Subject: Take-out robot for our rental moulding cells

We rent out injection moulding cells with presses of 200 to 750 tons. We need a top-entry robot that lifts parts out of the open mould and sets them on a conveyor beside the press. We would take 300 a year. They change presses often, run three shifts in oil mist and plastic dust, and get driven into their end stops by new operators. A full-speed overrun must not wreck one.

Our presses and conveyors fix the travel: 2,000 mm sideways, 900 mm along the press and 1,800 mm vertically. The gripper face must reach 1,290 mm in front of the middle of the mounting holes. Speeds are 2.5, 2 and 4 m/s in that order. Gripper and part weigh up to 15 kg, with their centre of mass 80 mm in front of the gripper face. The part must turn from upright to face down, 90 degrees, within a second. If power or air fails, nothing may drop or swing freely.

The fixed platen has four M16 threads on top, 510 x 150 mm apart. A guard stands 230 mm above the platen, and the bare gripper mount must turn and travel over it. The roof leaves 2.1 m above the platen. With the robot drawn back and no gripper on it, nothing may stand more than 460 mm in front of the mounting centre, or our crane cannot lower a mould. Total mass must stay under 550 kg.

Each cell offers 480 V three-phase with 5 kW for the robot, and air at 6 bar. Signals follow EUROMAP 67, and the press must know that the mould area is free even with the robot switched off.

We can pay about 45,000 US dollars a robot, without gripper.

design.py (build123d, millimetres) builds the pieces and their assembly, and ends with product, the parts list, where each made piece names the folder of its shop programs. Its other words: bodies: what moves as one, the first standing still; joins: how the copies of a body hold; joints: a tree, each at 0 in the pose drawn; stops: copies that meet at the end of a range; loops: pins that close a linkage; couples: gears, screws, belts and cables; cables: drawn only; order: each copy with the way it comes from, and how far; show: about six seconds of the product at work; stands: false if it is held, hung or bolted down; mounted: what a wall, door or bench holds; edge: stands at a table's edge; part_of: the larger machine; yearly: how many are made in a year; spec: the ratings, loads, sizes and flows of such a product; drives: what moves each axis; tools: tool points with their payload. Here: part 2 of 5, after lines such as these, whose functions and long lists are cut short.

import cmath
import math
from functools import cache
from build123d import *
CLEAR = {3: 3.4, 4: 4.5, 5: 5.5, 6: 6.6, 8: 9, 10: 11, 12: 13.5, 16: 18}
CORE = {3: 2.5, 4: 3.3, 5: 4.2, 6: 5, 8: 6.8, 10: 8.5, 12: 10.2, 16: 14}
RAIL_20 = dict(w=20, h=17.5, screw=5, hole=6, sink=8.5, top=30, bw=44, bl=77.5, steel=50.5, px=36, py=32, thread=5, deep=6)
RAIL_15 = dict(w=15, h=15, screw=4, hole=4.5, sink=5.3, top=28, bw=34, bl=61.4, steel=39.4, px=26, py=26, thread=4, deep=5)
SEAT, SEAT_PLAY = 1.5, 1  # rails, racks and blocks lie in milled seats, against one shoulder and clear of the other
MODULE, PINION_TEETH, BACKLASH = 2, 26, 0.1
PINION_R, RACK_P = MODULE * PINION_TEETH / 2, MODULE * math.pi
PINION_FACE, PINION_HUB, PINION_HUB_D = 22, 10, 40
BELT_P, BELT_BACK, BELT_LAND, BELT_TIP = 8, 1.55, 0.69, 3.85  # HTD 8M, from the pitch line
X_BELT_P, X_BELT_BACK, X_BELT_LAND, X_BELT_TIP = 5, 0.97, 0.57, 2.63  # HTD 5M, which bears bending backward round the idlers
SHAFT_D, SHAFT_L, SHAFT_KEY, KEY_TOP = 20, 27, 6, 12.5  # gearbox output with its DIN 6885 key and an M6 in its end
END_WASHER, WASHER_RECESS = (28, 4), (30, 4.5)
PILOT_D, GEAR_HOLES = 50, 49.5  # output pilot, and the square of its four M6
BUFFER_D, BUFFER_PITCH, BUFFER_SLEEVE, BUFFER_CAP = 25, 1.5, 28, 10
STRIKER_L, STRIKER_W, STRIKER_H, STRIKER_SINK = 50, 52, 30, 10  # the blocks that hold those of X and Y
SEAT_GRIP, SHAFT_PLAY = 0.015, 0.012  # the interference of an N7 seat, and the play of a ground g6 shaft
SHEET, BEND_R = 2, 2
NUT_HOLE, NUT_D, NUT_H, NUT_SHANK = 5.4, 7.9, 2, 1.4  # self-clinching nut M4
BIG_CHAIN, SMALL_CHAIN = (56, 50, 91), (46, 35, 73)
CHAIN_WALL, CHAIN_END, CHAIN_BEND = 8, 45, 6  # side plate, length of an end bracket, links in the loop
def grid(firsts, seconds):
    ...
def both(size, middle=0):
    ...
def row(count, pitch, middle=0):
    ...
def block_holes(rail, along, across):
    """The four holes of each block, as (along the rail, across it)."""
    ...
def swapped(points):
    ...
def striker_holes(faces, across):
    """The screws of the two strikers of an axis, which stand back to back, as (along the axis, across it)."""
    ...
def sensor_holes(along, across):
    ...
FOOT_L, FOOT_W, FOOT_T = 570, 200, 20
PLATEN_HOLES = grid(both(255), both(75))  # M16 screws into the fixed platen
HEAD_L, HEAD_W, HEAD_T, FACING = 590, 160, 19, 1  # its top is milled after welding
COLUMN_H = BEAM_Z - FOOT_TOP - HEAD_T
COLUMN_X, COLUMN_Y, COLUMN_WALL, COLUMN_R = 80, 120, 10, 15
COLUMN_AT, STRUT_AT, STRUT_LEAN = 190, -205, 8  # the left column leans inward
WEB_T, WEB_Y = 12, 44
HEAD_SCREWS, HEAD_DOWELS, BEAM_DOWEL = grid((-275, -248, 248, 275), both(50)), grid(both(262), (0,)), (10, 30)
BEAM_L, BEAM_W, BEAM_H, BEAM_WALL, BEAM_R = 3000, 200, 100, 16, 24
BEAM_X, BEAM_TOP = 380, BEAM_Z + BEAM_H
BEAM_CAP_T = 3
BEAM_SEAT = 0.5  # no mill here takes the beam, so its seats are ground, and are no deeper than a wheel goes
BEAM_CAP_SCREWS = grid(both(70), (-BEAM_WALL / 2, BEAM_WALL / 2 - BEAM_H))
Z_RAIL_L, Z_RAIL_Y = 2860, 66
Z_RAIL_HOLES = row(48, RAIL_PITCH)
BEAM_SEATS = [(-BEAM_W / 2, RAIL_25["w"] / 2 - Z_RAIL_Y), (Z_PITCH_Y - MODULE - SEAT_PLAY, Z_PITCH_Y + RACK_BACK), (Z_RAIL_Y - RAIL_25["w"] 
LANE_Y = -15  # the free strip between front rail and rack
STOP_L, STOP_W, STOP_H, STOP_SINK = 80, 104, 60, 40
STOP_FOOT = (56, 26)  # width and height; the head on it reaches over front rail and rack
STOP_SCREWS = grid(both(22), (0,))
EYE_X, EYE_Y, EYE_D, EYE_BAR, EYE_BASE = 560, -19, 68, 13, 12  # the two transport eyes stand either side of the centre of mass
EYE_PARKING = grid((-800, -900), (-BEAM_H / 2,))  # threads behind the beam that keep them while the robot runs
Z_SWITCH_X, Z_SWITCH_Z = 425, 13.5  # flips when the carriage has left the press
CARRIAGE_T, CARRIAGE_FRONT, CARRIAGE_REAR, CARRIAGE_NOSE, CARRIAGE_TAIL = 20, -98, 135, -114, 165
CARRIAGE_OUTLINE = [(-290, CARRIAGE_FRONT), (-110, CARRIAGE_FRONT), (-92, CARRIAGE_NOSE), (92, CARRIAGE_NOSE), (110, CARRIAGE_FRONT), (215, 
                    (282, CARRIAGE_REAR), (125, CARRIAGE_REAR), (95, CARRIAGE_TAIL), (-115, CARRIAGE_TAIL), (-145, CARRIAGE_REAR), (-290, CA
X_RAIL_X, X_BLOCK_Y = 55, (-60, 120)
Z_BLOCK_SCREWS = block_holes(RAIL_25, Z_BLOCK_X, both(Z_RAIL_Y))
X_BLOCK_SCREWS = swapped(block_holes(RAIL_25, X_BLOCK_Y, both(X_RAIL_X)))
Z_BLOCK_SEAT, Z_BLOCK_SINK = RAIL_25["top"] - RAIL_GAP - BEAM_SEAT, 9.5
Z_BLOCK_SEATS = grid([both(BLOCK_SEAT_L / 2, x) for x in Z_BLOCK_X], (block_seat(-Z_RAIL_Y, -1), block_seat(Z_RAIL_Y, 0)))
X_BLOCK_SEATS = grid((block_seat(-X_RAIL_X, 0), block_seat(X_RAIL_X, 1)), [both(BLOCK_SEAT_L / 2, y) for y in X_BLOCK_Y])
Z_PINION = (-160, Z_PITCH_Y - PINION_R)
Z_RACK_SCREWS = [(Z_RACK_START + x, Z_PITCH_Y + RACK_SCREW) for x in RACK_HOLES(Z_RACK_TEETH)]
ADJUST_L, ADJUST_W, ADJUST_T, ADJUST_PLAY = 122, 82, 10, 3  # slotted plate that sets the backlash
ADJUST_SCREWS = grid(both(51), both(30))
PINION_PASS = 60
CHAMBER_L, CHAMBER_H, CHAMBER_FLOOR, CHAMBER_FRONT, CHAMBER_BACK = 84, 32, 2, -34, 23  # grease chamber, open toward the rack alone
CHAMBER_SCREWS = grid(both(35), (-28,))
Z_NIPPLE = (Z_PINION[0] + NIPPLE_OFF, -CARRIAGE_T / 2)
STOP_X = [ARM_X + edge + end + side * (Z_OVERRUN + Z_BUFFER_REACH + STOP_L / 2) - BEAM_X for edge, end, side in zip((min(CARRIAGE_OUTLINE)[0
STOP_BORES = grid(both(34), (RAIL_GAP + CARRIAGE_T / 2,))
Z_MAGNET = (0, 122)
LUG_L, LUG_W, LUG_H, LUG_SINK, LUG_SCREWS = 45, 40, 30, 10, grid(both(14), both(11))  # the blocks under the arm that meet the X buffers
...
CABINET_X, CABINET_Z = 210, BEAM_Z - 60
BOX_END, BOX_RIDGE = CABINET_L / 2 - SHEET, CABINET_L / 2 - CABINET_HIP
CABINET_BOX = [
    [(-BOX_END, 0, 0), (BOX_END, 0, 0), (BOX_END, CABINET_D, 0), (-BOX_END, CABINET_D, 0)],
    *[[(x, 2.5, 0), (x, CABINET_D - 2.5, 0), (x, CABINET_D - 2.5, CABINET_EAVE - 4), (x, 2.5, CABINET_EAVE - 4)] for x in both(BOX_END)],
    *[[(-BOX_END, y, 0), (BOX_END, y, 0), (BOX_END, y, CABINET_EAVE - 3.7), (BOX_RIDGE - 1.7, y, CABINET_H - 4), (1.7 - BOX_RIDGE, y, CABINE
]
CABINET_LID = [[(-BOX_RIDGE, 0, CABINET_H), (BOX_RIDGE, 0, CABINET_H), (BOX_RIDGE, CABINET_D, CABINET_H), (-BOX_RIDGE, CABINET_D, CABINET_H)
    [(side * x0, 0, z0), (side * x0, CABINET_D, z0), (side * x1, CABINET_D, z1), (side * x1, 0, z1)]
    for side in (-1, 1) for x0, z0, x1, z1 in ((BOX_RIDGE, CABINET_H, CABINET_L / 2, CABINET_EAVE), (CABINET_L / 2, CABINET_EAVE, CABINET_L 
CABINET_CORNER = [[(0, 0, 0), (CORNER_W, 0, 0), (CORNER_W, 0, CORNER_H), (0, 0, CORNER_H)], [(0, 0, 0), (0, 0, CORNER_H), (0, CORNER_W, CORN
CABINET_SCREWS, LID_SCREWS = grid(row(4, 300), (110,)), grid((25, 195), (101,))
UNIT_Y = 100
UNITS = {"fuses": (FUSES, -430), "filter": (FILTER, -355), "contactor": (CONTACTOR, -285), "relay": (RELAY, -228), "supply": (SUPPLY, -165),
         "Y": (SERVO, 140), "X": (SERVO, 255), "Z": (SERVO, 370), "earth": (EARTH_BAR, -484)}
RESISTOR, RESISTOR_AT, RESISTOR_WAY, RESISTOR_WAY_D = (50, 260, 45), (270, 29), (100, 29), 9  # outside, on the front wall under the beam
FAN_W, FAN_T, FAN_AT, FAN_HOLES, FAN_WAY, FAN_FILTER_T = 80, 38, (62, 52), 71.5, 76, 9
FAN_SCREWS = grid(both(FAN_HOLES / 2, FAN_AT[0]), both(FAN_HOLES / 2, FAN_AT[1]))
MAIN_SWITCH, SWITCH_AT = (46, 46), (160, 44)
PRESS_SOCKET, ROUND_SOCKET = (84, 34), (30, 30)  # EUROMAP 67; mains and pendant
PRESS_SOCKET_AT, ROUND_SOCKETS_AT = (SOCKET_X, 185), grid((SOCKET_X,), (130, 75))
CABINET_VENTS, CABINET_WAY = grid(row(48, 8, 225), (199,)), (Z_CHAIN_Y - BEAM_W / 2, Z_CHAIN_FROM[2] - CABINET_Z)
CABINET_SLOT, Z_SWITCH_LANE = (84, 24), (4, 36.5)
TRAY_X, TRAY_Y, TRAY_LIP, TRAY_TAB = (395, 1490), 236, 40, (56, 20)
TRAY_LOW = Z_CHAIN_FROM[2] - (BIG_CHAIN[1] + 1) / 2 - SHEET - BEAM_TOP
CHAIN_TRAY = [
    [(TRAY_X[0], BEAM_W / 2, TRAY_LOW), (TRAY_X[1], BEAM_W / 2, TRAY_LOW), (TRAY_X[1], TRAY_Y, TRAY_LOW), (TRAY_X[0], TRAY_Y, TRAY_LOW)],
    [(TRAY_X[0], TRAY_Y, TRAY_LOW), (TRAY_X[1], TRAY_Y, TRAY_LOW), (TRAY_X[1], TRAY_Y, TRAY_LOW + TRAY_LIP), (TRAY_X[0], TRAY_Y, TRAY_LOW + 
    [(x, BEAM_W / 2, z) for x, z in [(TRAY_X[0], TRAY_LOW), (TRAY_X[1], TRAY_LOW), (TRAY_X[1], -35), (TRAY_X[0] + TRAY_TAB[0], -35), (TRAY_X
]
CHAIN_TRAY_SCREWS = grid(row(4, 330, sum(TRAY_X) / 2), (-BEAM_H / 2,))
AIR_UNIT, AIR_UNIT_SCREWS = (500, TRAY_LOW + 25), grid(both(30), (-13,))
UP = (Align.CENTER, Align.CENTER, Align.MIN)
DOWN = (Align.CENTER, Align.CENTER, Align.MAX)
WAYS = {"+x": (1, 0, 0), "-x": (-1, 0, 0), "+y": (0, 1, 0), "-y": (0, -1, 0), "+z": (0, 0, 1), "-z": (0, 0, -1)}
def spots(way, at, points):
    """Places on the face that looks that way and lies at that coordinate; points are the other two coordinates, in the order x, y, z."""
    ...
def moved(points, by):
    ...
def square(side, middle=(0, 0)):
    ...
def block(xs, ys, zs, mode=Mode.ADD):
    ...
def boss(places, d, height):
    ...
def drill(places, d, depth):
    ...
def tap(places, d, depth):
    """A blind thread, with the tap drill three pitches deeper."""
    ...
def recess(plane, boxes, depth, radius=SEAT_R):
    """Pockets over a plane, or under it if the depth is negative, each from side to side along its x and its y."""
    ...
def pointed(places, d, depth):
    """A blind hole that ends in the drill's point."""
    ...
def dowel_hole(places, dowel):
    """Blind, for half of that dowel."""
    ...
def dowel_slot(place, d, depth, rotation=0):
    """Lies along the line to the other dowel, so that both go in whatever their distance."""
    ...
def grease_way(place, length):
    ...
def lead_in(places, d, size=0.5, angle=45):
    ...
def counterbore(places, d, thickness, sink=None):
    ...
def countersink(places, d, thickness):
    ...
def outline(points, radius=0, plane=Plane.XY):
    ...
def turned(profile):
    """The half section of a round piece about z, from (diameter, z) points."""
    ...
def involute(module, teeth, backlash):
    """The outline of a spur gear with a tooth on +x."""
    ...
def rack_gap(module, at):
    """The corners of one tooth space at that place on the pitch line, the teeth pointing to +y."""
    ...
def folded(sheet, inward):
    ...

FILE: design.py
INWARD = {"Hood lid": (0, 0, -1), "Hood base": (0, 1, 0), "Chain deck": (0, 0, 1), "Chain outrigger": (0, 0, -1), "Chain holder": (0, -1, 0), "Right wing": (0, 1, 0),
          "Left wing": (0, 1, 0), "Top cover": (0, 1, 0), "Top panel": (0, 1, 0), "Valve tray": (0, -1, 0), "Cabinet box": (0, 0, 1), "Cabinet corner": (0, 1, 0), "Cabinet lid": (0, 0, -1), "Chain tray": (0, 0, 1),
          "Duct strip": (0, 0, -1), "Cover bracket": (0, 0, 1)}


# ======== Pedestal and beam

def make_foot_plate():
    with BuildPart() as plate:
        with BuildSketch():
            RectangleRounded(FOOT_L, FOOT_W, 15)
        extrude(amount=FOOT_T)
        drill(spots("+z", FOOT_T, PLATEN_HOLES), CLEAR[16], FOOT_T)
    return plate.part


HEAD_SLOT = (*spots("+z", HEAD_T, HEAD_DOWELS[1:]), BEAM_DOWEL[0], BEAM_DOWEL[1] / 2 + 1)


def make_head_plate():
    with BuildPart() as plate:
        with BuildSketch():
            RectangleRounded(HEAD_L, HEAD_W, 10)
        extrude(amount=HEAD_T)
        drill(spots("+z", HEAD_T, HEAD_SCREWS), CLEAR[12], HEAD_T)
        drill(spots("+z", HEAD_T, HEAD_DOWELS[:1]), BEAM_DOWEL[0], HEAD_T)
        dowel_slot(*HEAD_SLOT)
        drill(spots("+z", HEAD_T, [(0, 0)]), 60, HEAD_T)  # lets the gas out of the closed box while it is welded
    return plate.part


def tube_section(w, h, wall, r, plane=Plane.XY):
    with BuildSketch(plane) as section:
        RectangleRounded(w, h, r)
        RectangleRounded(w - 2 * wall, h - 2 * wall, r - wall, mode=Mode.SUBTRACT)
    return section.sketch


def make_column():
    with BuildPart() as column:
        extrude(tube_section(COLUMN_X, COLUMN_Y, COLUMN_WALL, COLUMN_R), COLUMN_H)
    return column.part


STRUT_L = COLUMN_H / math.cos(math.radians(STRUT_LEAN))


def make_strut():
    """The leaning column, mitred at both ends."""
    with BuildPart() as strut:
        extrude(tube_section(COLUMN_X, COLUMN_Y, COLUMN_WALL, COLUMN_R, Plane.XY.offset(-20)), STRUT_L + 40)
        for z, keep in ((0, Keep.TOP), (STRUT_L, Keep.BOTTOM)):
            split(bisect_by=Plane(Location((0, 0, z), (0, -STRUT_LEAN, 0))), keep=keep)
    return strut.part


def make_pedestal_web():
    left, right = STRUT_AT + COLUMN_X / 2 / math.cos(math.radians(STRUT_LEAN)), COLUMN_AT - COLUMN_X / 2
    with BuildPart() as web:
        extrude(outline([(left, 0), (right, 0), (right, COLUMN_H), (left + COLUMN_H * math.tan(math.radians(STRUT_LEAN)), COLUMN_H)]), WEB_T)
    return web.part


def make_beam():
    with BuildPart() as beam:
        extrude(tube_section(BEAM_W, BEAM_H, BEAM_WALL, BEAM_R, Plane((0, 0, -BEAM_H / 2), x_dir=(0, 1, 0), z_dir=(1, 0, 0))), BEAM_L / 2, both=True)
        for ys in BEAM_SEATS:
            block(both(BEAM_L / 2), ys, (-BEAM_SEAT, 0), Mode.SUBTRACT)
        drill(spots("+z", 0, grid(Z_RAIL_HOLES, both(Z_RAIL_Y)) + Z_RACK_SCREWS), 6, BEAM_WALL)
        drill(spots("+z", 0, [p for x in STOP_X for p in moved(STOP_SCREWS, (x, LANE_Y))]), 10, BEAM_WALL)
        drill(spots("+z", 0, grid(both(EYE_X), (EYE_Y,))) + spots("+y", BEAM_W / 2, EYE_PARKING), 16, BEAM_WALL)
        drill(spots("-z", -BEAM_H, moved(HEAD_SCREWS, (-BEAM_X, 0))), 12, BEAM_WALL)
        drill(spots("-z", -BEAM_H, moved(HEAD_DOWELS, (-BEAM_X, 0))), BEAM_DOWEL[0], BEAM_WALL)
        drill(spots("+y", BEAM_W / 2, moved(CABINET_SCREWS, (CABINET_X - BEAM_X, CABINET_Z - BEAM_TOP)) + CHAIN_TRAY_SCREWS), 8, BEAM_WALL)
        tap(spots("-x", -BEAM_L / 2, BEAM_CAP_SCREWS) + spots("+x", BEAM_L / 2, BEAM_CAP_SCREWS), 5, 10)
    return beam.part


def make_beam_cap():
    with BuildPart() as cap:
        with BuildSketch():
            RectangleRounded(BEAM_W, BEAM_H, BEAM_R)
        extrude(amount=BEAM_CAP_T)
        drill(spots("+z", BEAM_CAP_T, moved(BEAM_CAP_SCREWS, (0, BEAM_H / 2))), CLEAR[5], BEAM_CAP_T)
    return cap.part


def make_stop_block():
    """Holds the two Z buffers of its end."""
    with BuildPart() as stop:
        block(both(STOP_L / 2), both(STOP_FOOT[0] / 2), (0, STOP_FOOT[1]))
        block(both(STOP_L / 2), both(STOP_W / 2), (STOP_FOOT[1], STOP_H))
        counterbore(spots("+z", STOP_H, STOP_SCREWS), 10, STOP_H, STOP_SINK)
        drill(spots("+x", STOP_L / 2, STOP_BORES), BUFFER_D, STOP_L)
    return stop.part


TRAY_NUTS = (spots("-z", TRAY_LOW, swapped(end_screws(BIG_CHAIN, Z_CHAIN_Y, Z_CHAIN_FROM[0] - BEAM_X, -1))) + spots("-y", TRAY_Y - SHEET, moved(AIR_UNIT_SCREWS, AIR_UNIT))
             + spots("-y", BEAM_W / 2, sensor_holes(Z_SWITCH_X, Z_SWITCH_Z)))


def make_chain_tray():
    with BuildPart() as tray:
        add(folded(CHAIN_TRAY, INWARD["Chain tray"]))
        drill(spots("-y", BEAM_W / 2, CHAIN_TRAY_SCREWS), CLEAR[8], SHEET)
        drill(TRAY_NUTS, NUT_HOLE, SHEET)
    return tray.part


def unit_screws(size, at):
    return grid((at[0],), both(size[1] / 2 + 7, at[1]))


def socket_screws(size, at):
    return grid(both(size[0] / 2 + 8, at[0]), (at[1],))


SOCKETS = [(PRESS_SOCKET, PRESS_SOCKET_AT), *[(ROUND_SOCKET, at) for at in ROUND_SOCKETS_AT]]
UNIT_SCREWS, SOCKET_SCREWS = [p for size, x in UNITS.values() for p in unit_screws(size, (x, UNIT_Y))], [p for socket in SOCKETS for p in socket_screws(*socket)]
RESISTOR_SCREWS = swapped(unit_screws(RESISTOR, RESISTOR_AT[::-1]))
BOX_NUTS = (spots("-z", 0, UNIT_SCREWS) + spots("-x", BOX_END - SHEET, LID_SCREWS) + spots("+x", SHEET - BOX_END, LID_SCREWS + socket_screws(MAIN_SWITCH, SWITCH_AT))
            + spots("+y", SHEET, RESISTOR_SCREWS) + spots("+z", SHEET, SOCKET_SCREWS))


def make_cabinet_box():
    with BuildPart() as box:
        add(folded(CABINET_BOX, INWARD["Cabinet box"]))
        drill(spots("-y", 0, CABINET_SCREWS), CLEAR[8], SHEET)
        drill(BOX_NUTS, NUT_HOLE, SHEET)
        drill(spots("-x", -BOX_END, FAN_SCREWS), CLEAR[4], SHEET)
        drill(spots("-x", -BOX_END, [FAN_AT]), FAN_WAY, SHEET)
        drill(spots("-y", 0, [RESISTOR_WAY]), RESISTOR_WAY_D, SHEET)
        for size, at in SOCKETS:
            block(both(size[0] / 2 + 0.5, at[0]), both(size[1] / 2 + 0.5, at[1]), (0, SHEET), Mode.SUBTRACT)
        with BuildSketch(Plane.YZ.offset(-BOX_END)):  # switch cut-out
            with Locations(SWITCH_AT):
                Rectangle(MAIN_SWITCH[0] + 1, MAIN_SWITCH[1] + 1)
        extrude(amount=SHEET, mode=Mode.SUBTRACT)
        with BuildSketch(Plane.YZ.offset(BOX_END)):  # way to the Z chain
            with Locations(CABINET_WAY):
                SlotOverall(*CABINET_SLOT)
        extrude(amount=-SHEET, mode=Mode.SUBTRACT)
        with BuildSketch():  # the air leaves through the floor, behind the servo modules
            with Locations(*CABINET_VENTS):
                SlotOverall(22, 4, rotation=90)
        extrude(amount=SHEET, mode=Mode.SUBTRACT)
    return box.part


def make_cabinet_corner():
    with BuildPart() as angle:
        add(folded(CABINET_CORNER, INWARD["Cabinet corner"]))
    return angle.part


def make_cabinet_lid():
    with BuildPart() as lid:
        add(folded(CABINET_LID, INWARD["Cabinet lid"]))
        drill(spots("+x", CABINET_L / 2, LID_SCREWS) + spots("-x", -CABINET_L / 2, LID_SCREWS), CLEAR[4], SHEET)
    return lid.part


# ======== Carriage

def make_carriage():
    with BuildPart() as plate:
        extrude(outline(CARRIAGE_OUTLINE, 12), -CARRIAGE_T)
        top, under = lambda points: spots("+z", 0, points), lambda points: spots("-z", -CARRIAGE_T, points)
        recess(Plane.XY.offset(-CARRIAGE_T), Z_BLOCK_SEATS, Z_BLOCK_SEAT)
        recess(Plane.XY, X_BLOCK_SEATS, -SEAT)
        drill(top([X_PULLEY]), X_PULLEY_ROOM, SEAT)
        counterbore(top(Z_BLOCK_SCREWS), 6, CARRIAGE_T, Z_BLOCK_SINK)
        counterbore(under(X_BLOCK_SCREWS), 6, CARRIAGE_T)
        counterbore(under(HOOD_POSTS), 4, CARRIAGE_T, 6)
        drill(top([Z_PINION]), PINION_PASS, CARRIAGE_T)
        grease_way(spots("-y", CARRIAGE_FRONT, [Z_NIPPLE]), Z_PINION[1] - CARRIAGE_FRONT)
        drill(top(moved(ADJUST_SCREWS, Z_PINION) + IDLERS + X_POSTS), 6, CARRIAGE_T)
        drill(top(moved(CHAMBER_SCREWS, Z_PINION) + DECK_SCREWS + HOOD_BASE_SCREWS), 4, CARRIAGE_T)
        tap(top(swapped(striker_holes(X_STRIKERS, 0))), 6, 12)
        tap(top(moved(CARD_HOLES, CARD_AT)), 3, 8)
        tap(spots("+y", CARRIAGE_TAIL, CLIP_SCREWS) + under(sensor_holes(*Z_MAGNET)), 4, 10)
    return plate.part


def make_adjusting_plate():
    with BuildPart() as plate:
        with BuildSketch():
            RectangleRounded(ADJUST_L, ADJUST_W, 6)
            with Locations(*ADJUST_SCREWS):
                SlotCenterToCenter(ADJUST_PLAY, CLEAR[6], rotation=90, mode=Mode.SUBTRACT)
            Circle(PILOT_D / 2, mode=Mode.SUBTRACT)
        extrude(amount=ADJUST_T)
        countersink(spots("-z", 0, square(GEAR_HOLES)), 6, ADJUST_T)
    return plate.part


PINION_H, PINION_TIP, PINION_BORE = PINION_HUB + PINION_FACE, 2 * (PINION_R + MODULE), SHAFT_D - SEAT_GRIP
WASHER_Z = PINION_H - WASHER_RECESS[1]
PINION_PROFILE = [(SHAFT_D + 1, 0), (PINION_HUB_D - 1, 0), (PINION_HUB_D, 0.5), (PINION_HUB_D, PINION_HUB), (PINION_TIP, PINION_HUB), (PINION_TIP, PINION_H),
                  (WASHER_RECESS[0], PINION_H), (WASHER_RECESS[0], WASHER_Z), (PINION_BORE, WASHER_Z), (PINION_BORE, 0.5)]
KEYWAY_TOP = KEY_TOP + 0.3


def make_pinion():
    """Tight on its keyed shaft, and drawn against the shoulder by the end screw."""
    with BuildPart() as pinion:
        revolve(turned(PINION_PROFILE), Axis.Z)
        extrude(involute(MODULE, PINION_TEETH, BACKLASH), PINION_H, mode=Mode.INTERSECT)
        block((0, KEYWAY_TOP), both(SHAFT_KEY / 2), (0, PINION_H), Mode.SUBTRACT)
    return pinion.part


def make_grease_chamber():
    with BuildPart() as chamber:
        extrude(outline([(-CHAMBER_L / 2, CHAMBER_FRONT), (CHAMBER_L / 2, CHAMBER_FRONT), (CHAMBER_L / 2, CHAMBER_BACK), (-CHAMBER_L / 2, CHAMBER_BACK)], 3), -CHAMBER_H)
        drill(spots("+z", 0, [(0, 0)]), PINION_PASS, CHAMBER_H - CHAMBER_FLOOR)
        counterbore(spots("-z", -CHAMBER_H, CHAMBER_SCREWS), 4, CHAMBER_H)
    return chamber.part


STRIKER_SCREWS = striker_holes((-STRIKER_L,), 0)


def make_striker():
    """From the face that its buffer's sleeve bears on."""
    with BuildPart() as holder:
        block((-STRIKER_L, 0), both(STRIKER_W / 2), (0, STRIKER_H))
        counterbore(spots("+z", STRIKER_H, STRIKER_SCREWS), 6, STRIKER_H, STRIKER_SINK)
        drill(spots("+x", 0, [(0, STRIKER_H / 2)]), BUFFER_D, STRIKER_L)
    return holder.part


def make_buffer_lug():
    with BuildPart() as lug:
        Box(LUG_L, LUG_W, LUG_H, align=UP)
        counterbore(spots("+z", LUG_H, LUG_SCREWS), 6, LUG_H, LUG_SINK)
    return lug.part


def make_x_drive_plate():
    with BuildPart() as plate:
        with BuildSketch():
            RectangleRounded(X_PLATE_L, X_PLATE_W, 6)
            Circle(PILOT_D / 2, mode=Mode.SUBTRACT)
        extrude(amount=X_PLATE_T)
        countersink(spots("-z", 0, square(GEAR_HOLES)), 6, X_PLATE_T)
        countersink(spots("+z", X_PLATE_T, moved(IDLERS + X_POSTS, (-X_PULLEY[0], -X_PULLEY[1]))), 6, X_PLATE_T)
        tap(spots("-y", -X_PLATE_W / 2, [(HOOD_STAY[0] - X_PULLEY[0], X_PLATE_T / 2)]), 4, 10)
    return plate.part


POST_PROFILE = [(CLEAR[6], 0), (POST_D, 0), (POST_D, POST_H - 0.3), (POST_D - 0.6, POST_H), (CLEAR[6], POST_H)]
AXLE_D, AXLE_H = IDLER_BEARING[0] - SHAFT_PLAY, POST_H - 0.3  # short, so that the screw clamps the inner rings, sleeve and shim
AXLE_PROFILE = [(CLEAR[6], 0), (POST_D, 0), (POST_D, IDLER_SEAT), (AXLE_D, IDLER_SEAT), (AXLE_D, AXLE_H - 0.5), (IDLER_BEARING[0] - 1, AXLE_H), (CLEAR[6], AXLE_H)]
IDLER_BORE = IDLER_BEARING[1] - SEAT_GRIP
IDLER_PROFILE = [(IDLER_BEARING[1] + 0.6, 0), (IDLER_D - 1, 0), (IDLER_D, 0.5), (IDLER_D, IDLER_H - 0.5), (IDLER_D - 1, IDLER_H), (IDLER_BEARING[1] + 0.6, IDLER_H),
                 (IDLER_BORE, IDLER_H - 0.3), (IDLER_BORE, IDLER_H - IDLER_BEARING[2]), (24, IDLER_H - IDLER_BEARING[2]), (24, IDLER_BEARING[2]), (IDLER_BORE, IDLER_BEARING[2]), (IDLER_BORE, 0.3)]


def round_piece(profile):
    with BuildPart() as part:
        revolve(turned(profile), Axis.Z)
    return part.part


def make_drive_post():
    return round_piece(POST_PROFILE)


def make_idler_axle():
    return round_piece(AXLE_PROFILE)


def make_idler():
    return round_piece(IDLER_PROFILE)


def make_hood_post():
    with BuildPart() as post:
        Cylinder(HOOD_POST_D / 2, HOOD_TOP - SHEET, align=UP)
        tap(spots("-z", 0, [(0, 0)]) + spots("+z", HOOD_TOP - SHEET, [(0, 0)]), 4, 10)
    return post.part


def make_hood_lid():
    slope = Plane((0, HOOD_FRONT, HOOD_RIM), x_dir=(1, 0, 0), z_dir=(0, HOOD_RIM - HOOD_TOP, HOOD_BROW - HOOD_FRONT))
    with BuildPart() as lid:
        add(folded(HOOD_LID, INWARD["Hood lid"]))
        with BuildSketch(slope):
            with Locations(*grid(HOOD_VENTS, (26,))):
                SlotOverall(VENT_L, VENT_W, rotation=90 - VENT_LEAN)
        extrude(amount=-SHEET, mode=Mode.SUBTRACT)
        drill(spots("+z", HOOD_TOP, HOOD_POSTS), CLEAR[4], SHEET)
    return lid.part


def make_hood_base():
    with BuildPart() as base:
        add(folded(HOOD_BASE, INWARD["Hood base"]))
        drill(spots("-z", 0, HOOD_BASE_SCREWS) + spots("-y", BASE_FRONT, [HOOD_STAY]), CLEAR[4], SHEET)
    return base.part


DECK_NUTS = spots("-z", 0, end_screws(SMALL_CHAIN, X_CHAIN_X, X_CHAIN_Y, -1)) + spots("-z", SHELF_Z - SHEET, swapped(end_screws(BIG_CHAIN, Z_CHAIN_Y, SHELF_END + 2, -1)))


def make_chain_deck():
    with BuildPart() as deck:
        add(folded(CHAIN_DECK, INWARD["Chain deck"]))
        drill(spots("-z", 0, DECK_SCREWS), CLEAR[4], SHEET)
        drill(spots("-z", 0, [DECK_WAY]), DECK_WAY_D, SHEET)
        drill(DECK_NUTS, NUT_HOLE, SHEET)
    return deck.part


def make_control_card():
    with BuildPart() as card:
        Box(CARD_W, CARD_L, CARD_T, align=UP)
        drill(spots("+z", CARD_T, CARD_HOLES), 3.2, CARD_T)
    return card.part


# ======== Demolding arm

def arm_corners(grow=0, floor=0):
    """The arm's outline across its length, grown at the sides and the top, with its bottom at floor."""
    slope = math.atan2(ARM_H - ARM_SIDE, (ARM_W - ARM_TOP_W) / 2)
    right = [(ARM_W / 2 + grow, floor), (ARM_W / 2 + grow, ARM_SIDE + grow * math.tan(math.pi / 4 - slope / 2)), (ARM_TOP_W / 2 + grow * math.tan(slope / 2), ARM_H + grow)]
    return right + [(-x, z) for x, z in right[::-1]]


def arm_section():
    with BuildSketch() as room:
        add(outline(arm_corners(-ARM_WALL, ARM_FLOOR)))
        with Locations((0, ARM_WEB_Z), (0, ARM_H - ARM_ROOF + ARM_WALL / 2)):
            Rectangle(ARM_W, ARM_WALL, mode=Mode.SUBTRACT)
        with Locations(*ARM_PORTS):
            Circle(PORT_BOSS / 2, mode=Mode.SUBTRACT)
        fillet(room.vertices().filter_by(lambda v: abs(v.X) > 80), 4)
    with BuildSketch() as section:
        add(outline(arm_corners(), 3))
        add(room.sketch, mode=Mode.SUBTRACT)
        with Locations(*ARM_PORTS):
            Circle(CORE[10] / 2, mode=Mode.SUBTRACT)
        with Locations(*grid(ARM_GROOVES, (ARM_H,))):
            RectangleRounded(6, 8, 1, mode=Mode.SUBTRACT)
    return section.sketch


ARM_END = Plane((0, ARM_L, 0), x_dir=(-1, 0, 0), z_dir=(0, math.cos(math.radians(ARM_SLANT)), math.sin(math.radians(ARM_SLANT))))
SHOULDER = Vector(ARM_H - ARM_SIDE, 0, (ARM_W - ARM_TOP_W) / 2).normalized()
ARM_WAYS = ([Location(Plane(((ARM_W + ARM_TOP_W) / 4, y, (ARM_H + ARM_SIDE) / 2), z_dir=SHOULDER)) for y in SHOULDER_HOLES]
            + spots("-x", -ARM_W / 2, [LEFT_WAY]) + spots("+x", ARM_W / 2, [RIGHT_WAY]))


def make_demolding_arm():
    with BuildPart() as arm:
        extrude(Plane.XZ * arm_section(), ARM_L, dir=(0, 1, 0))
        split(bisect_by=ARM_END, keep=Keep.BOTTOM)
        for xs in ARM_SEATS:
            block(xs, (0, ARM_L), (0, SEAT), Mode.SUBTRACT)
        drill(spots("-y", 0, ARM_PORTS), 10, PORT_THREAD)
        dowel_hole(spots("-y", 0, ARM_DOWELS), ARM_DOWEL)
        drill(spots("-z", 0, grid(both(X_RAIL_X), [X_RAIL_Y + y for y in X_RAIL_HOLES]) + [p for y in ARM_LUG_Y for p in moved(LUG_SCREWS, (0, y))]), 6, ARM_FLOOR)
        tap(spots("+x", ARM_W / 2, X_CLAMP_TAPS), 5, 12)
        drill(spots("+x", ARM_W / 2, moved(JACK_SCREWS, (JACK_Y, JACK_Z))), 5, ARM_WALL)
        drill(spots("+z", ARM_H, CAP_SCREWS + OUTRIGGER_SCREWS[:2]), 4, ARM_ROOF)
        tap(spots("+z", ARM_H, OUTRIGGER_SCREWS[2:]), 4, 7.5)
        drill(ARM_WAYS, WAY_D, ARM_WALL)
    return arm.part


TO_CAP = ARM_END.location.inverse()
arm_back = lambda z: ARM_L - z * math.tan(math.radians(ARM_SLANT))
CAP_RIM = [(arm_back(ARM_H) - CAP_REACH + 12, 200), (arm_back(ARM_H) - CAP_REACH - 30, ARM_SIDE - 4), (arm_back(ARM_SIDE) - CAP_LIP, ARM_SIDE - 4),
           (arm_back(45) - CAP_LIP / 2, 45), (arm_back(25), 25), (ARM_L, 0), (ARM_L + 20, 0)]
CAP_SIDE = Plane(TO_CAP * Plane.YZ.location)


def cap_form(wall):
    """The cap's inside, or with its wall its outside: the arm's end, with draft on the flanks."""
    with BuildPart() as form:
        extrude(outline(arm_corners(CAP_PLAY + wall, -60), plane=Plane(TO_CAP * Plane.XZ.offset(-ARM_L - 60).location)), 400, dir=ARM_END.to_local_coords(ARM_END.origin + Vector(0, -1, 0)))
        split(bisect_by=Plane.XY.offset(wall), keep=Keep.BOTTOM)
        draft(form.faces().filter_by(Axis.X), Plane.XY, CAP_DRAFT)
        fillet([edge for edge in form.edges() if edge.length > 100 and abs((edge % 0).Z) > 0.7 and (ARM_END.from_local_coords(edge @ 0.5)).Z > ARM_SIDE - 10], 3 + wall)
    return form.part


def cap_moulding():
    """Drawn on its slanted end wall; it reaches forward over the arm's top and shoulders."""
    with BuildPart() as cap:
        add(cap_form(CAP_WALL))
        add(cap_form(0), mode=Mode.SUBTRACT)
        extrude(outline(CAP_RIM + [(ARM_L + 20, 200)], plane=CAP_SIDE), ARM_W, both=True, mode=Mode.INTERSECT)
        block((-ARM_W, 5 - ARM_W / 2), (-10, 21), both(2 * CAP_WALL), Mode.SUBTRACT)  # room for the belt clamp
    return cap.part


def make_arm_cap():
    with BuildPart() as cap:
        add(cap_moulding())
        drill([TO_CAP * at for at in spots("+z", CAP_TOP, CAP_SCREWS)], CLEAR[4], 2 * CAP_WALL)
    return cap.part


def make_belt_clamp():
    """Slotted, so that the jack screw can push it along the arm."""
    with BuildPart() as clamp:
        with BuildSketch():
            with Locations((0, sum(X_CLAMP_Z) / 2)):
                RectangleRounded(X_CLAMP_L, X_CLAMP_Z[1] - X_CLAMP_Z[0], 2)
            with Locations(*moved(X_CLAMP_SCREWS, (0, -X_SLOT_DROP))):
                SlotCenterToCenter(X_CLAMP_SLOT, 6, mode=Mode.SUBTRACT)
        extrude(amount=X_CLAMP_T)
        countersink(spots("+z", X_CLAMP_T, X_JAW_SCREWS), 5, X_CLAMP_T)
    return clamp.part

def make_belt_jaw():
    with BuildPart() as jaw:
        Box(X_CLAMP_L, X_JAW_W, X_JAW_T, align=DOWN)
        for x in row(X_JAW_TEETH, X_BELT_P):
            block(both(X_JAW_GROOVE / 2, x), both(X_JAW_W / 2), (-X_JAW_DEPTH, 0), Mode.SUBTRACT)
        drill(spots("+z", 0, moved(X_JAW_SCREWS, (0, -X_BELT_Z))), 5, X_JAW_T)
    return jaw.part


def make_jack_block():
    with BuildPart() as jack:
        block(both(JACK_L / 2), (0, JACK_H), (0, JACK_T))
        countersink(spots("+z", JACK_T, JACK_SCREWS), 5, JACK_T)
        drill(spots("+x", JACK_L / 2, [(JACK_AXIS, JACK_T / 2)]), CLEAR[5], JACK_L - 12)
        drill(spots("-x", -JACK_L / 2, [(JACK_AXIS, JACK_T / 2)]), 5, 12)
    return jack.part


OUTRIGGER_NUTS = spots("+z", OUTRIGGER_TOP, end_screws(SMALL_CHAIN, X_CHAIN_X, X_CHAIN_TO, -1))


def make_chain_outrigger():
    with BuildPart() as bracket:
        add(folded(OUTRIGGER, INWARD["Chain outrigger"]))
        extrude(outline(OUTRIGGER_WINDOW, 5, Plane.XY.offset(ARM_H)), SHEET, mode=Mode.SUBTRACT)
        drill(spots("+z", OUTRIGGER_TOP, OUTRIGGER_SCREWS), CLEAR[4], SHEET)
        drill(OUTRIGGER_NUTS, NUT_HOLE, SHEET)
    return bracket.part


# ======== Vertical housing

BACK_SLOT = (*spots("+y", 0, ARM_DOWELS[:1]), ARM_DOWEL[0], ARM_DOWEL[1] / 2 + 1, 90)


def make_back_plate():
    with BuildPart() as plate:
        block(both(CHEEK_IN), (-BACK_T, 0), (HOUSING_LOW, BACK_TOP))
        counterbore(spots("-y", -BACK_T, ARM_PORTS), 10, BACK_T)
        counterbore(spots("+y", 0, ANCHOR_SCREWS), 8, BACK_T)
        drill(spots("+y", 0, ARM_DOWELS[1:]), ARM_DOWEL[0], BACK_T)
        dowel_slot(*BACK_SLOT)
        drill(spots("+y", 0, [SWITCH_WAY]), SWITCH_WAY_D, BACK_T)
        tap(spots("+x", CHEEK_IN, CHEEK_SCREWS) + spots("-x", -CHEEK_IN, CHEEK_SCREWS), 8, 22)
    return plate.part


def cheek(side, shim=0):
    """A side of the housing, from its inner face; a rebate takes the back plate, and a seat each block."""
    out = WAYS[side][0]
    with BuildPart() as plate:
        extrude(outline(CHEEK_OUTLINE, 3, Plane.YZ), CHEEK_T, dir=WAYS[side])
        block((0, out * SEAT), (-BACK_T, 0), (HOUSING_LOW, BACK_TOP), Mode.SUBTRACT)
        recess(Plane.YZ, Y_BLOCK_SEATS, out * (SEAT + shim))
        counterbore(spots(side, out * CHEEK_T, CHEEK_SCREWS), 8, CHEEK_T)
        counterbore(spots(side, out * CHEEK_T, Y_BLOCK_SCREWS), 5, CHEEK_T, Y_BLOCK_SINK)
    return plate.part


def make_right_cheek():
    with BuildPart() as plate:
        add(cheek("+x", BLOCK_SHIM))
        tap(spots("+x", CHEEK_T, HOLDER_SCREWS), 5, 12)
        tap(spots("-y", CHEEK_FRONT, swapped(sensor_holes(*Y_SWITCH[::-1]))), 4, 10)
    return plate.part


def make_block_shim():
    """Takes up what the width over the four blocks differs from the back plate's."""
    with BuildPart() as shim:
        Box(RAIL_20["steel"], RAIL_20["bw"], BLOCK_SHIM, align=UP)
        drill(spots("+z", BLOCK_SHIM, block_holes(RAIL_20, (0,), (0,))), CLEAR[5], BLOCK_SHIM)
    return shim.part


def make_left_cheek():
    with BuildPart() as plate:
        add(cheek("-x"))
        drill(spots("-x", -CHEEK_T, [Y_PINION]), PINION_PASS, CHEEK_T)
        drill(spots("-x", -CHEEK_T, moved(swapped(ADJUST_SCREWS), Y_PINION)), 6, CHEEK_T)
        drill(spots("-x", -CHEEK_T, [(Y_PINION[0] - y, Y_PINION[1] + x) for x, y in CHAMBER_SCREWS]), 4, CHEEK_T)
        grease_way(spots("-y", CHEEK_FRONT, [Y_NIPPLE]), Y_PINION[0] - CHEEK_FRONT)
        tap(spots("-x", -CHEEK_T, LEFT_WING_SCREWS), 4, 10)
    return plate.part


def make_belt_anchor():
    with BuildPart() as post:
        block(both(ANCHOR_T / 2), (ANCHOR_FRONT, -BACK_T), ANCHOR_Z)
        tap(spots("+y", -BACK_T, ANCHOR_SCREWS), 8, 20)
        tap(spots("-y", ANCHOR_FRONT, moved(ANCHOR_HEAD_SCREWS, (0, REAR_JAW_Z))), 6, 14)
        tap(spots("+x", ANCHOR_T / 2, swapped(striker_holes(ANCHOR_Z, ANCHOR_BUFFER_Y))), 6, 12)
    return post.part


def make_anchor_head():
    with BuildPart() as head:
        Box(JAW_W, JAW_L, ANCHOR_HEAD_T, align=UP)
        drill(spots("-z", 0, JAW_SCREWS), CLEAR[4], ANCHOR_HEAD_T)
        countersink(spots("-z", 0, ANCHOR_HEAD_SCREWS), 6, ANCHOR_HEAD_T)
    return head.part


JAW_GROOVE, JAW_DEPTH, JAW_CORNER, JAW_SQUEEZE = 5.4, 3.4, 2, 0.1
JAW_FACE = BELT_BACK + BELT_LAND - JAW_SQUEEZE  # from the belt's back


def make_doubling_jaw():
    """Squeezes the doubling belt against the anchor head or the stage spacer; its grooves have the form of the belt's teeth."""
    with BuildPart() as jaw:
        Box(JAW_W, JAW_L, JAW_T, align=DOWN)
        with BuildSketch(Plane.YZ):
            with Locations(*grid(row(JAW_TEETH, BELT_P), (0,))):
                RectangleRounded(JAW_GROOVE, 2 * JAW_DEPTH, JAW_CORNER)
        extrude(amount=JAW_W / 2, both=True, mode=Mode.SUBTRACT)
        drill(spots("+z", 0, JAW_SCREWS), 4, JAW_T)
        drill(spots("+z", 0, JAW_SCREWS), CLEAR[4], JAW_DEPTH)
    return jaw.part


HOLDER_NUTS = spots("-x", HOLDER_X - SHEET, RIGHT_WING_SCREWS) + spots("+y", -SHEET, end_screws(SMALL_CHAIN, Y_CHAIN_X, Y_CHAIN_Z - ARM_Z, -1))


def make_chain_holder():
    with BuildPart() as holder:
        add(folded(CHAIN_HOLDER, INWARD["Chain holder"]))
        drill(spots("-x", CHEEK_OUT, HOLDER_SCREWS), CLEAR[5], SHEET)
        drill(HOLDER_NUTS, NUT_HOLE, SHEET)
    return holder.part


def make_right_wing():
    with BuildPart() as wing:
        add(folded(RIGHT_WING, INWARD["Right wing"]))
        drill(spots("+x", WING_X, RIGHT_WING_SCREWS), CLEAR[4], SHEET)
    return wing.part


def make_left_wing():
    with BuildPart() as wing:
        add(folded(LEFT_WING, INWARD["Left wing"]))
        drill(spots("+x", -CHEEK_OUT, LEFT_WING_SCREWS), CLEAR[4], SHEET)
    return wing.part


# ======== Telescope

def main_section():
    (x0, x1), (y0, y1) = MAIN_VOID
    with BuildSketch() as section:
        with Locations((0, -SEAT / 2)):
            RectangleRounded(MAIN_W + 2 * SEAT, MAIN_D + SEAT, 1.5)
        with Locations(*grid((0,), both(MAIN_WEB / 2 + MAIN_D / 2))):
            Rectangle(MAIN_CHANNEL, MAIN_D, mode=Mode.SUBTRACT)
        with Locations(*grid(both((x0 + x1) / 2), ((y0 + y1) / 2,))):
            RectangleRounded(x1 - x0, y1 - y0, 0.8, mode=Mode.SUBTRACT)
    return section.sketch


def make_main_stage():
    heights = [MAIN_L / 2 + z for z in MAIN_RAIL_HOLES]
    with BuildPart() as stage:
        extrude(main_section(), MAIN_L)
        with BuildSketch(Plane.XZ):  # windows for the pulleys
            with Locations((0, 0), (0, MAIN_L)):
                RectangleRounded(MAIN_CHANNEL, 2 * MAIN_WINDOW, 9)
        extrude(amount=MAIN_WEB / 2, both=True, mode=Mode.SUBTRACT)
        block(FRONT_SEAT, (-MAIN_D, -MAIN_D / 2), (0, MAIN_L), Mode.SUBTRACT)
        block((-MAIN_W, -MAIN_W / 2), RACK_SEAT, (0, MAIN_L), Mode.SUBTRACT)
        for way in ("-x", "+x"):
            block((WAYS[way][0] * MAIN_W / 2, WAYS[way][0] * MAIN_W), SIDE_SEAT, (0, MAIN_L), Mode.SUBTRACT)
            drill(spots(way, WAYS[way][0] * MAIN_W / 2, grid((SIDE_RAIL_Y,), heights)), 5, MAIN_W / 2 - MAIN_VOID[0][1])
        drill(spots("-y", -MAIN_D / 2, grid(both(FRONT_RAIL_X), heights)), 4, MAIN_D / 2 + MAIN_VOID[1][0])
        tap(spots("-x", -MAIN_W / 2, Y_RACK_SCREWS), 6, 15)
        tap(spots("-z", 0, MAIN_END_SCREWS) + spots("+z", MAIN_L, MAIN_END_SCREWS), 5, 12)
        tap(spots("-z", 0, MAIN_END_BOLTS) + spots("+z", MAIN_L, MAIN_END_BOLTS), 8, 22)
    return stage.part


def make_stage_end():
    """Closes the main stage, keeps the blocks on their rails, and meets the buffers with its tab."""
    right = [(MAIN_W / 2 + SEAT, -MAIN_D / 2 - RAIL_15["h"]), (MAIN_W / 2 + SEAT, MAIN_D / 2 + 4), (MAIN_TAB[0], MAIN_D / 2 + 14), MAIN_TAB]
    with BuildPart() as plate:
        extrude(outline(right + [(-x, y) for x, y in right[::-1]], 4), MAIN_END_T)
        countersink(spots("+z", MAIN_END_T, MAIN_END_SCREWS), 5, MAIN_END_T)
        drill(spots("+z", MAIN_END_T, MAIN_END_BOLTS), CLEAR[8], MAIN_END_T)
        drill(spots("+z", MAIN_END_T, FORK_SCREWS), CLEAR[6], MAIN_END_T)
    return plate.part


def make_pulley_fork():
    with BuildPart() as fork:
        Box(FORK_W, FORK_D, FORK_H, align=UP)
        with BuildSketch(Plane.XZ):
            with Locations((0, FORK_BASE + FORK_H / 2)):
                RectangleRounded(FORK_GAP, FORK_H, FORK_R)
        extrude(amount=FORK_D / 2, both=True, mode=Mode.SUBTRACT)
        drill(spots("+x", FORK_W / 2, [(0, FORK_AXIS)]), FORK_BORE, FORK_W)
        lead_in(spots("+x", FORK_W / 2, [(0, FORK_AXIS)]), FORK_BORE)
        drill(spots("-z", 0, FORK_SCREWS), 6, FORK_BASE + FORK_R)
    return fork.part


def stage_section(stock=0):
    inside = STAGE_W - 2 * STAGE_WALL
    with BuildSketch() as section:
        with Locations((0, (stock - STAGE_FLANGE) / 2)):
            Rectangle(STAGE_FLANGE_W, STAGE_FLANGE + stock)
        fillet(section.vertices().group_by(Axis.Y)[0], 1)
        with Locations((0, -STAGE_D / 2)):
            RectangleRounded(STAGE_W, STAGE_D, 1)
        with Locations((0, (STAGE_WEB[1] - STAGE_FLANGE) / 2)):
            RectangleRounded(inside, -STAGE_WEB[1] - STAGE_FLANGE, 2, mode=Mode.SUBTRACT)
        with Locations((0, STAGE_WEB[0] - STAGE_D / 2)):
            RectangleRounded(inside, STAGE_D, 2, mode=Mode.SUBTRACT)
    return section.sketch


def make_front_stage():
    with BuildPart() as stage:
        extrude(stage_section(), STAGE_L)
        drill(spots("+y", 0, STAGE_BLOCK_SCREWS + FRONT_JAW_SCREWS), CLEAR[4], STAGE_FLANGE)
        drill(spots("-y", STAGE_WEB[0], [p for p in STAGE_BLOCK_SCREWS + FRONT_JAW_SCREWS if abs(p[0]) < STAGE_LEG]), 9, STAGE_WEB[1] - STAGE_WEB[0])  # for screws and key
        recess(Plane.XZ.offset(-STAGE_WEB[1]), [(both(STAGE_WINDOW_W / 2), STAGE_WINDOW_Z)], STAGE_WEB[1] - STAGE_WEB[0], STAGE_WINDOW_R)
        tap(spots("-y", -STAGE_D, STRIP_SCREWS + PANEL_STUDS) + spots("+y", 0, TRAY_SCREWS), 4, 8)
        drill(spots("+y", 0, swapped(sensor_holes(*Y_MAGNET[::-1]))), 4, STAGE_FLANGE)
        tap(spots("-z", 0, STAGE_END_SCREWS), 5, 14)
        dowel_hole(spots("-z", 0, STAGE_DOWELS), SMALL_DOWEL)
        drill(spots("+x", STAGE_W / 2, RIGHT_FITTINGS) + spots("-x", -STAGE_W / 2, LEFT_FITTINGS), UNION_D, STAGE_WALL)
        drill(spots("+x", STAGE_W / 2, moved(TOOL_SOCKET_SCREWS, TOOL_SOCKET)) + [BRACKET_AT * at for at in spots("+z", 0, BRACKET_SCREWS)], 4, STAGE_WALL)
        drill(spots("+x", STAGE_W / 2, [TOOL_SOCKET]), STAGE_WAY_D, STAGE_WALL)
        drill(spots("+x", STAGE_W / 2, [LEAD_WAY]), LEAD_WAY_D, STAGE_WALL + 2)
    return stage.part


SPACER_T = MAIN_Y - BELT_FACE - STAGE_Y


def make_stage_spacer():
    with BuildPart() as spacer:
        Box(JAW_W, JAW_L, SPACER_T, align=UP)
        drill(spots("-z", 0, JAW_SCREWS), CLEAR[4], SPACER_T)
    return spacer.part


def make_duct_strip():
    """Closes the channel that the tubes and leads lie in."""
    with BuildPart() as strip:
        add(folded(DUCT_STRIP, INWARD["Duct strip"]))
        drill(spots("-z", 0, STRIP_SCREWS + PANEL_STUDS), CLEAR[4], SHEET)
        with BuildSketch():
            with Locations((0, STRIP_SLOT_Z)):
                SlotOverall(*STRIP_SLOT, rotation=90)
        extrude(amount=SHEET, mode=Mode.SUBTRACT)
    return strip.part


BRACKET_NUTS = [BRACKET_POST * at for at in spots("-z", -SHEET, [(0, 0)])]


def make_cover_bracket():
    with BuildPart() as bracket:
        add(folded(COVER_BRACKET, INWARD["Cover bracket"]))
        drill(spots("-z", 0, BRACKET_SCREWS), CLEAR[4], SHEET)
        drill(BRACKET_NUTS, NUT_HOLE, SHEET)
    return bracket.part


Y_CHAIN_TO = Y_CHAIN_Z + (Y_CHAIN_RUNS[0] - Y_CHAIN_RUNS[1]) * SMALL_CHAIN[0] - STAGE_Z
VALVE_SCREWS = unit_screws(VALVES, VALVES_AT) + [p for at in EJECTORS_AT for p in unit_screws(EJECTOR, at)]
VALVE_TRAY_NUTS = spots("+y", SHEET, COVER_POSTS + PANEL_POSTS + VALVE_SCREWS + end_screws(SMALL_CHAIN, Y_CHAIN_X, Y_CHAIN_TO, -1))


def make_chain_guide():
    """From the pins of the Y chain's moving end; it keeps the first links upright."""
    with BuildPart() as guide:
        block(both(SMALL_CHAIN[2] / 2), (-CHAIN_END, COVER_TOP - Y_CHAIN_TO), (0, GUIDE_T))
        drill(spots("-z", 0, end_screws(SMALL_CHAIN, 0, 0, -1)), CLEAR[4], GUIDE_T)
    return guide.part


def make_valve_tray():
    rise = Vector(COVER_RIGHT - CREASE_X, 0, COVER_ELBOW - COVER_LOW)
    with BuildPart() as tray:
        add(folded(VALVE_TRAY, INWARD["Valve tray"]))
        with BuildSketch(Plane((COVER_FOOT[0], COVER_SEAM / 2 - 2, COVER_FOOT[1]), x_dir=rise, z_dir=(-rise.Z, 0, rise.X))):
            with Locations(*grid(TRAY_VENTS, (0,))):
                Rectangle(TRAY_VENT_W, TRAY_VENT_L)
        extrude(amount=SHEET, mode=Mode.SUBTRACT)
        drill(spots("+y", SHEET, TRAY_SCREWS), CLEAR[4], SHEET)
        drill(VALVE_TRAY_NUTS, NUT_HOLE, SHEET)
    return tray.part


def make_top_cover():
    with BuildPart() as cover:
        add(folded(TOP_COVER, INWARD["Top cover"]))
        drill(spots("-y", COVER_Y, COVER_POSTS) + [FACET], CLEAR[4], SHEET)
    return cover.part


def make_top_panel():
    with BuildPart() as panel:
        add(folded(TOP_PANEL, INWARD["Top panel"]))
        drill(spots("-y", COVER_Y, PANEL_POSTS + PANEL_STUDS), CLEAR[4], SHEET)
    return panel.part


# ======== Wrist

C_SEAT_D = C_BEARING[1] - SEAT_GRIP
DAMPER_HOLES = spots("-y", WRIST_FRONT, [FRONT_DAMPER]) + spots("-z", WRIST_LOW, [LOWER_DAMPER])


def make_wrist_body():
    top = lambda d, floor: drill(spots("+z", WRIST_TOP, [(0, BORE_Y)]), d, WRIST_TOP - floor)
    flanks = lambda points: spots("-x", -WRIST_W / 2, points) + spots("+x", WRIST_W / 2, points)
    with BuildPart() as body:
        block(both(WRIST_W / 2), (WRIST_FRONT, WRIST_REAR), (WRIST_LOW, WRIST_TOP))
        fillet(body.edges().filter_by(Axis.X).group_by(Axis.Z)[0].sort_by(Axis.Y)[0], 21)
        with BuildSketch(Plane.XZ.offset(-SLOT_BACK)):
            with Locations((0, SLOT_TOP)):
                RectangleRounded(WRIST_SLOT, WRIST_TOP, SLOT_R, align=(Align.CENTER, Align.MAX))
        extrude(amount=SLOT_BACK - WRIST_FRONT, mode=Mode.SUBTRACT)
        top(BORE_D, BORE_FLOOR)
        top(BUSH_COLLAR[0] + 0.5, BORE_FLOOR - BUSH_COLLAR[1])
        top(BUSH_D, WRIST_LOW)
        top(RECESS_D, WRIST_TOP - RECESS_H)
        lead_in(spots("+z", WRIST_TOP - RECESS_H, [(0, BORE_Y)]), BORE_D, BORE_LEAD, 30)
        drill(spots("+x", WRIST_W / 2, [(0, 0)]), C_SHOULDER_D, WRIST_W)
        drill(flanks([(0, 0)]), C_SEAT_D, WRIST_W / 2 - C_BEARING_X)
        lead_in(flanks([(0, 0)]), C_SEAT_D)
        tap(flanks(C_CAP_SCREWS) + spots("+x", WRIST_W / 2, SWITCHES), 3, 7)
        tap(spots("+z", WRIST_TOP, WRIST_SCREWS), 5, 13)
        dowel_hole(spots("+z", WRIST_TOP, [WRIST_DOWEL]), SMALL_DOWEL)
        drill(spots("+x", WRIST_W / 2, [LOWER_PORT]), 5, PORT_DEPTH)
        pointed(spots("+x", WRIST_W / 2, [LOWER_PORT]), CORE[5], WRIST_W / 2 - LOWER_WAY[0] + 2)
        drill(spots("+z", BORE_FLOOR, [LOWER_WAY]), AIR_WAY, BORE_FLOOR - LOWER_PORT[1])
        drill(spots("+x", WRIST_W / 2, [LOCK_AT]), 10, WRIST_W / 2)
        drill(DAMPER_HOLES, DAMPER_D, DAMPER_DEPTH)
        pointed(DAMPER_HOLES, DAMPER_D - FINE_PITCH, DAMPER_DEPTH + 2 * FINE_PITCH)
    return body.part


FLANGE_DOWELS = moved(STAGE_DOWELS, (0, STAGE_Y - WRIST_Y))
FLANGE_SLOT = (*spots("+z", FLANGE_T, FLANGE_DOWELS[:1]), SMALL_DOWEL[0], SMALL_DOWEL[1] / 2 + 0.5)


def make_wrist_flange():
    """Closes the cylinder; the upper port runs through it, clear of the piston's seal."""
    to_wrist = STAGE_Y - WRIST_Y
    right = [(FLANGE_W / 2, to_wrist - STAGE_D - SHEET), (FLANGE_W / 2, UPPER_PORT[0] + 8), (WRIST_W / 2 + 2, WRIST_REAR + 1)]
    with BuildPart() as flange:
        extrude(outline(right + [(-x, y) for x, y in right[::-1]], 2), FLANGE_T)
        boss(spots("-z", 0, [(0, BORE_Y)]), SPIGOT_D, SPIGOT)
        counterbore(spots("+z", FLANGE_T, WRIST_SCREWS), 5, FLANGE_T)
        drill(spots("-z", 0, moved(STAGE_END_SCREWS, (0, to_wrist))), CLEAR[5], FLANGE_T)
        drill(spots("-z", 0, [FLANGE_DOWELS[1], WRIST_DOWEL]), SMALL_DOWEL[0], FLANGE_T)
        dowel_slot(*FLANGE_SLOT)
        drill(spots("+x", FLANGE_W / 2, [UPPER_PORT]), 5, PORT_DEPTH)
        pointed(spots("+x", FLANGE_W / 2, [UPPER_PORT]), CORE[5], FLANGE_W / 2 - UPPER_WAY[0] + 2)
        drill(spots("-z", -SPIGOT, [UPPER_WAY]), AIR_WAY, SPIGOT + UPPER_PORT[1])
    return flange.part


PISTON_D, PISTON_GROOVE, BAND_D = BORE_D - 0.4, (BORE_D - 5, 3.6), BORE_D - 2 * GUIDE_BAND[1] - 0.04
BAND_Z, RING_Z = both(GUIDE_BAND[0] / 2, 3.3), both(PISTON_GROOVE[1] / 2, 8.6)
PISTON_FLOOR, MAGNET_SEAT = PISTON_H - MAGNET[2], MAGNET[0] + 0.1
PISTON_PROFILE = [(0, PISTON_SEAT), (ROD_D, PISTON_SEAT), (ROD_D, 0), (PISTON_D - 1, 0), (PISTON_D, 0.5), (PISTON_D, BAND_Z[0]), (BAND_D, BAND_Z[0]), (BAND_D, BAND_Z[1]), (PISTON_D, BAND_Z[1]),
                  (PISTON_D, RING_Z[0]), (PISTON_GROOVE[0], RING_Z[0]), (PISTON_GROOVE[0], RING_Z[1]), (PISTON_D, RING_Z[1]),
                  (PISTON_D, PISTON_H - 0.5), (PISTON_D - 1, PISTON_H), (MAGNET_SEAT, PISTON_H), (MAGNET_SEAT, PISTON_FLOOR), (0, PISTON_FLOOR)]


def make_wrist_piston():
    """Runs on its guide band; the threadlocker seals its screw."""
    with BuildPart() as piston:
        revolve(turned(PISTON_PROFILE), Axis.Z)
        countersink(spots("+z", PISTON_FLOOR, [(0, 0)]), 6, PISTON_FLOOR)
    return piston.part


ROD_GAPS = [k * C_P for k in range(-9, 3)]
ROD_FIT, ROD_END, ROD_TOP, ROD_THREAD = ROD_D - 0.04, round(ROD_GAPS[0], 1), PISTON_Z + PISTON_SEAT, 12
ROD_PROFILE = [(0, ROD_END), (ROD_FIT - 2, ROD_END), (ROD_FIT, ROD_END + 1), (ROD_FIT, ROD_TOP - 1.4), (ROD_D - 1, ROD_TOP), (0, ROD_TOP)]
LOCK_HOLES = [(0, LOCK_AT[1] - k * C_STROKE / LOCK_STEPS) for k in range(LOCK_STEPS + 1)]


def make_wrist_rack():
    """The piston rod. Its plain end goes through the seal from below, so no tooth or hole passes it; the lock bolt finds a hole every 18 degrees."""
    with BuildPart() as rod:
        revolve(turned(ROD_PROFILE), Axis.Z)
        for z in ROD_GAPS:
            extrude(outline([(C_R - BORE_Y - h, s) for s, h in rack_gap(C_MODULE, z)], plane=Plane.YZ), ROD_D, both=True, mode=Mode.SUBTRACT)
        pointed(spots("+x", ROD_D / 2, LOCK_HOLES), LOCK_D, LOCK_DEPTH)
        tap(spots("+z", ROD_TOP, [(0, 0)]), 6, ROD_THREAD)
    return rod.part


BUSH_GROOVE, BUSH_NECK, BUSH_OPENING = (ROD_D + 3.3, 2.5), BORE_FLOOR - BUSH_COLLAR[1], both(19)
BUSH_BORE, BUSH_FIT, BUSH_SLIP = ROD_D + 0.03, BUSH_D + 0.06, BUSH_D - 0.02  # it is tight above the slot only
BUSH_RING = both(BUSH_GROOVE[1] / 2, BUSH_RING_Z)
BUSH_PROFILE = [(ROD_D + 1, WRIST_LOW), (BUSH_D - 1, WRIST_LOW), (BUSH_SLIP, WRIST_LOW + 0.8), (BUSH_SLIP, SLOT_TOP), (BUSH_FIT, SLOT_TOP + 0.5), (BUSH_FIT, BUSH_NECK), (BUSH_COLLAR[0], BUSH_NECK), (BUSH_COLLAR[0], BORE_FLOOR),
                (BUSH_BORE, BORE_FLOOR), (BUSH_BORE, BUSH_RING[1]), (BUSH_GROOVE[0], BUSH_RING[1]), (BUSH_GROOVE[0], BUSH_RING[0]), (BUSH_BORE, BUSH_RING[0]), (BUSH_BORE, WRIST_LOW + 0.5)]


def make_rod_bush():
    """Backs the rack behind the mesh; the pinion reaches it through a window, the lock bolt through a hole."""
    with BuildPart() as bush:
        revolve(turned(BUSH_PROFILE), Axis.Z)
        block(both(BUSH_D / 2), (-BUSH_D, BUSH_WINDOW), BUSH_OPENING, Mode.SUBTRACT)
        drill(spots("+x", BUSH_D / 2, [(0, LOCK_AT[1])]), CLEAR[5], BUSH_D / 2)
    return bush.part


C_TIP_D = 2 * (C_R + C_MODULE)
C_PINION_PROFILE = [(C_BEARING[0], 0), (C_TIP_D, 0), (C_TIP_D, C_FACE), (C_BEARING[0] + 1, C_FACE), (C_BEARING[0], C_FACE - 0.5)]


def make_wrist_pinion():
    """Two dowels carry its torque into the swivel's cheeks."""
    with BuildPart() as pinion:
        revolve(turned(C_PINION_PROFILE), Axis.Z)
        extrude(involute(C_MODULE, C_TEETH, BACKLASH), C_FACE, mode=Mode.INTERSECT)
        drill(spots("+z", C_FACE, C_PINS), C_PIN[0], C_FACE)
    return pinion.part


C_STACK, C_SHAFT_D = C_BEARING_X + C_BEARING[2], C_BEARING[0] - SHAFT_PLAY
C_SHAFT_END, C_SHAFT_THREAD = C_STACK - 0.4, 14
C_SHAFT_PROFILE = [(0, -C_STACK - C_HEAD[1]), (C_HEAD[0], -C_STACK - C_HEAD[1]), (C_HEAD[0], -C_STACK), (C_SHAFT_D, -C_STACK), (C_SHAFT_D, C_SHAFT_END - 1), (C_BEARING[0] - 1, C_SHAFT_END), (0, C_SHAFT_END)]


def make_wrist_shaft():
    """Its end screw clamps inner rings, spacers, swivel and pinion against the head."""
    with BuildPart() as shaft:
        revolve(turned(C_SHAFT_PROFILE), Axis.Z)
        tap(spots("+z", C_SHAFT_END, [(0, 0)]), 5, C_SHAFT_THREAD)
    return shaft.part


C_CAP_LIP = WRIST_W / 2 - C_STACK

C_CAP_PROFILE = [(0, 0), (C_SHOULDER_D, 0), (C_SHOULDER_D, -C_CAP_LIP), (C_BEARING[1] - 0.2, -C_CAP_LIP), (C_BEARING[1] - 0.2, 0), (C_CAP_D, 0), (C_CAP_D, C_CAP_T), (0, C_CAP_T)]


def make_bearing_cap():
    with BuildPart() as cap:
        revolve(turned(C_CAP_PROFILE), Axis.Z)
        drill(spots("+z", C_CAP_T, C_CAP_SCREWS), CLEAR[3], C_CAP_T)
    return cap.part
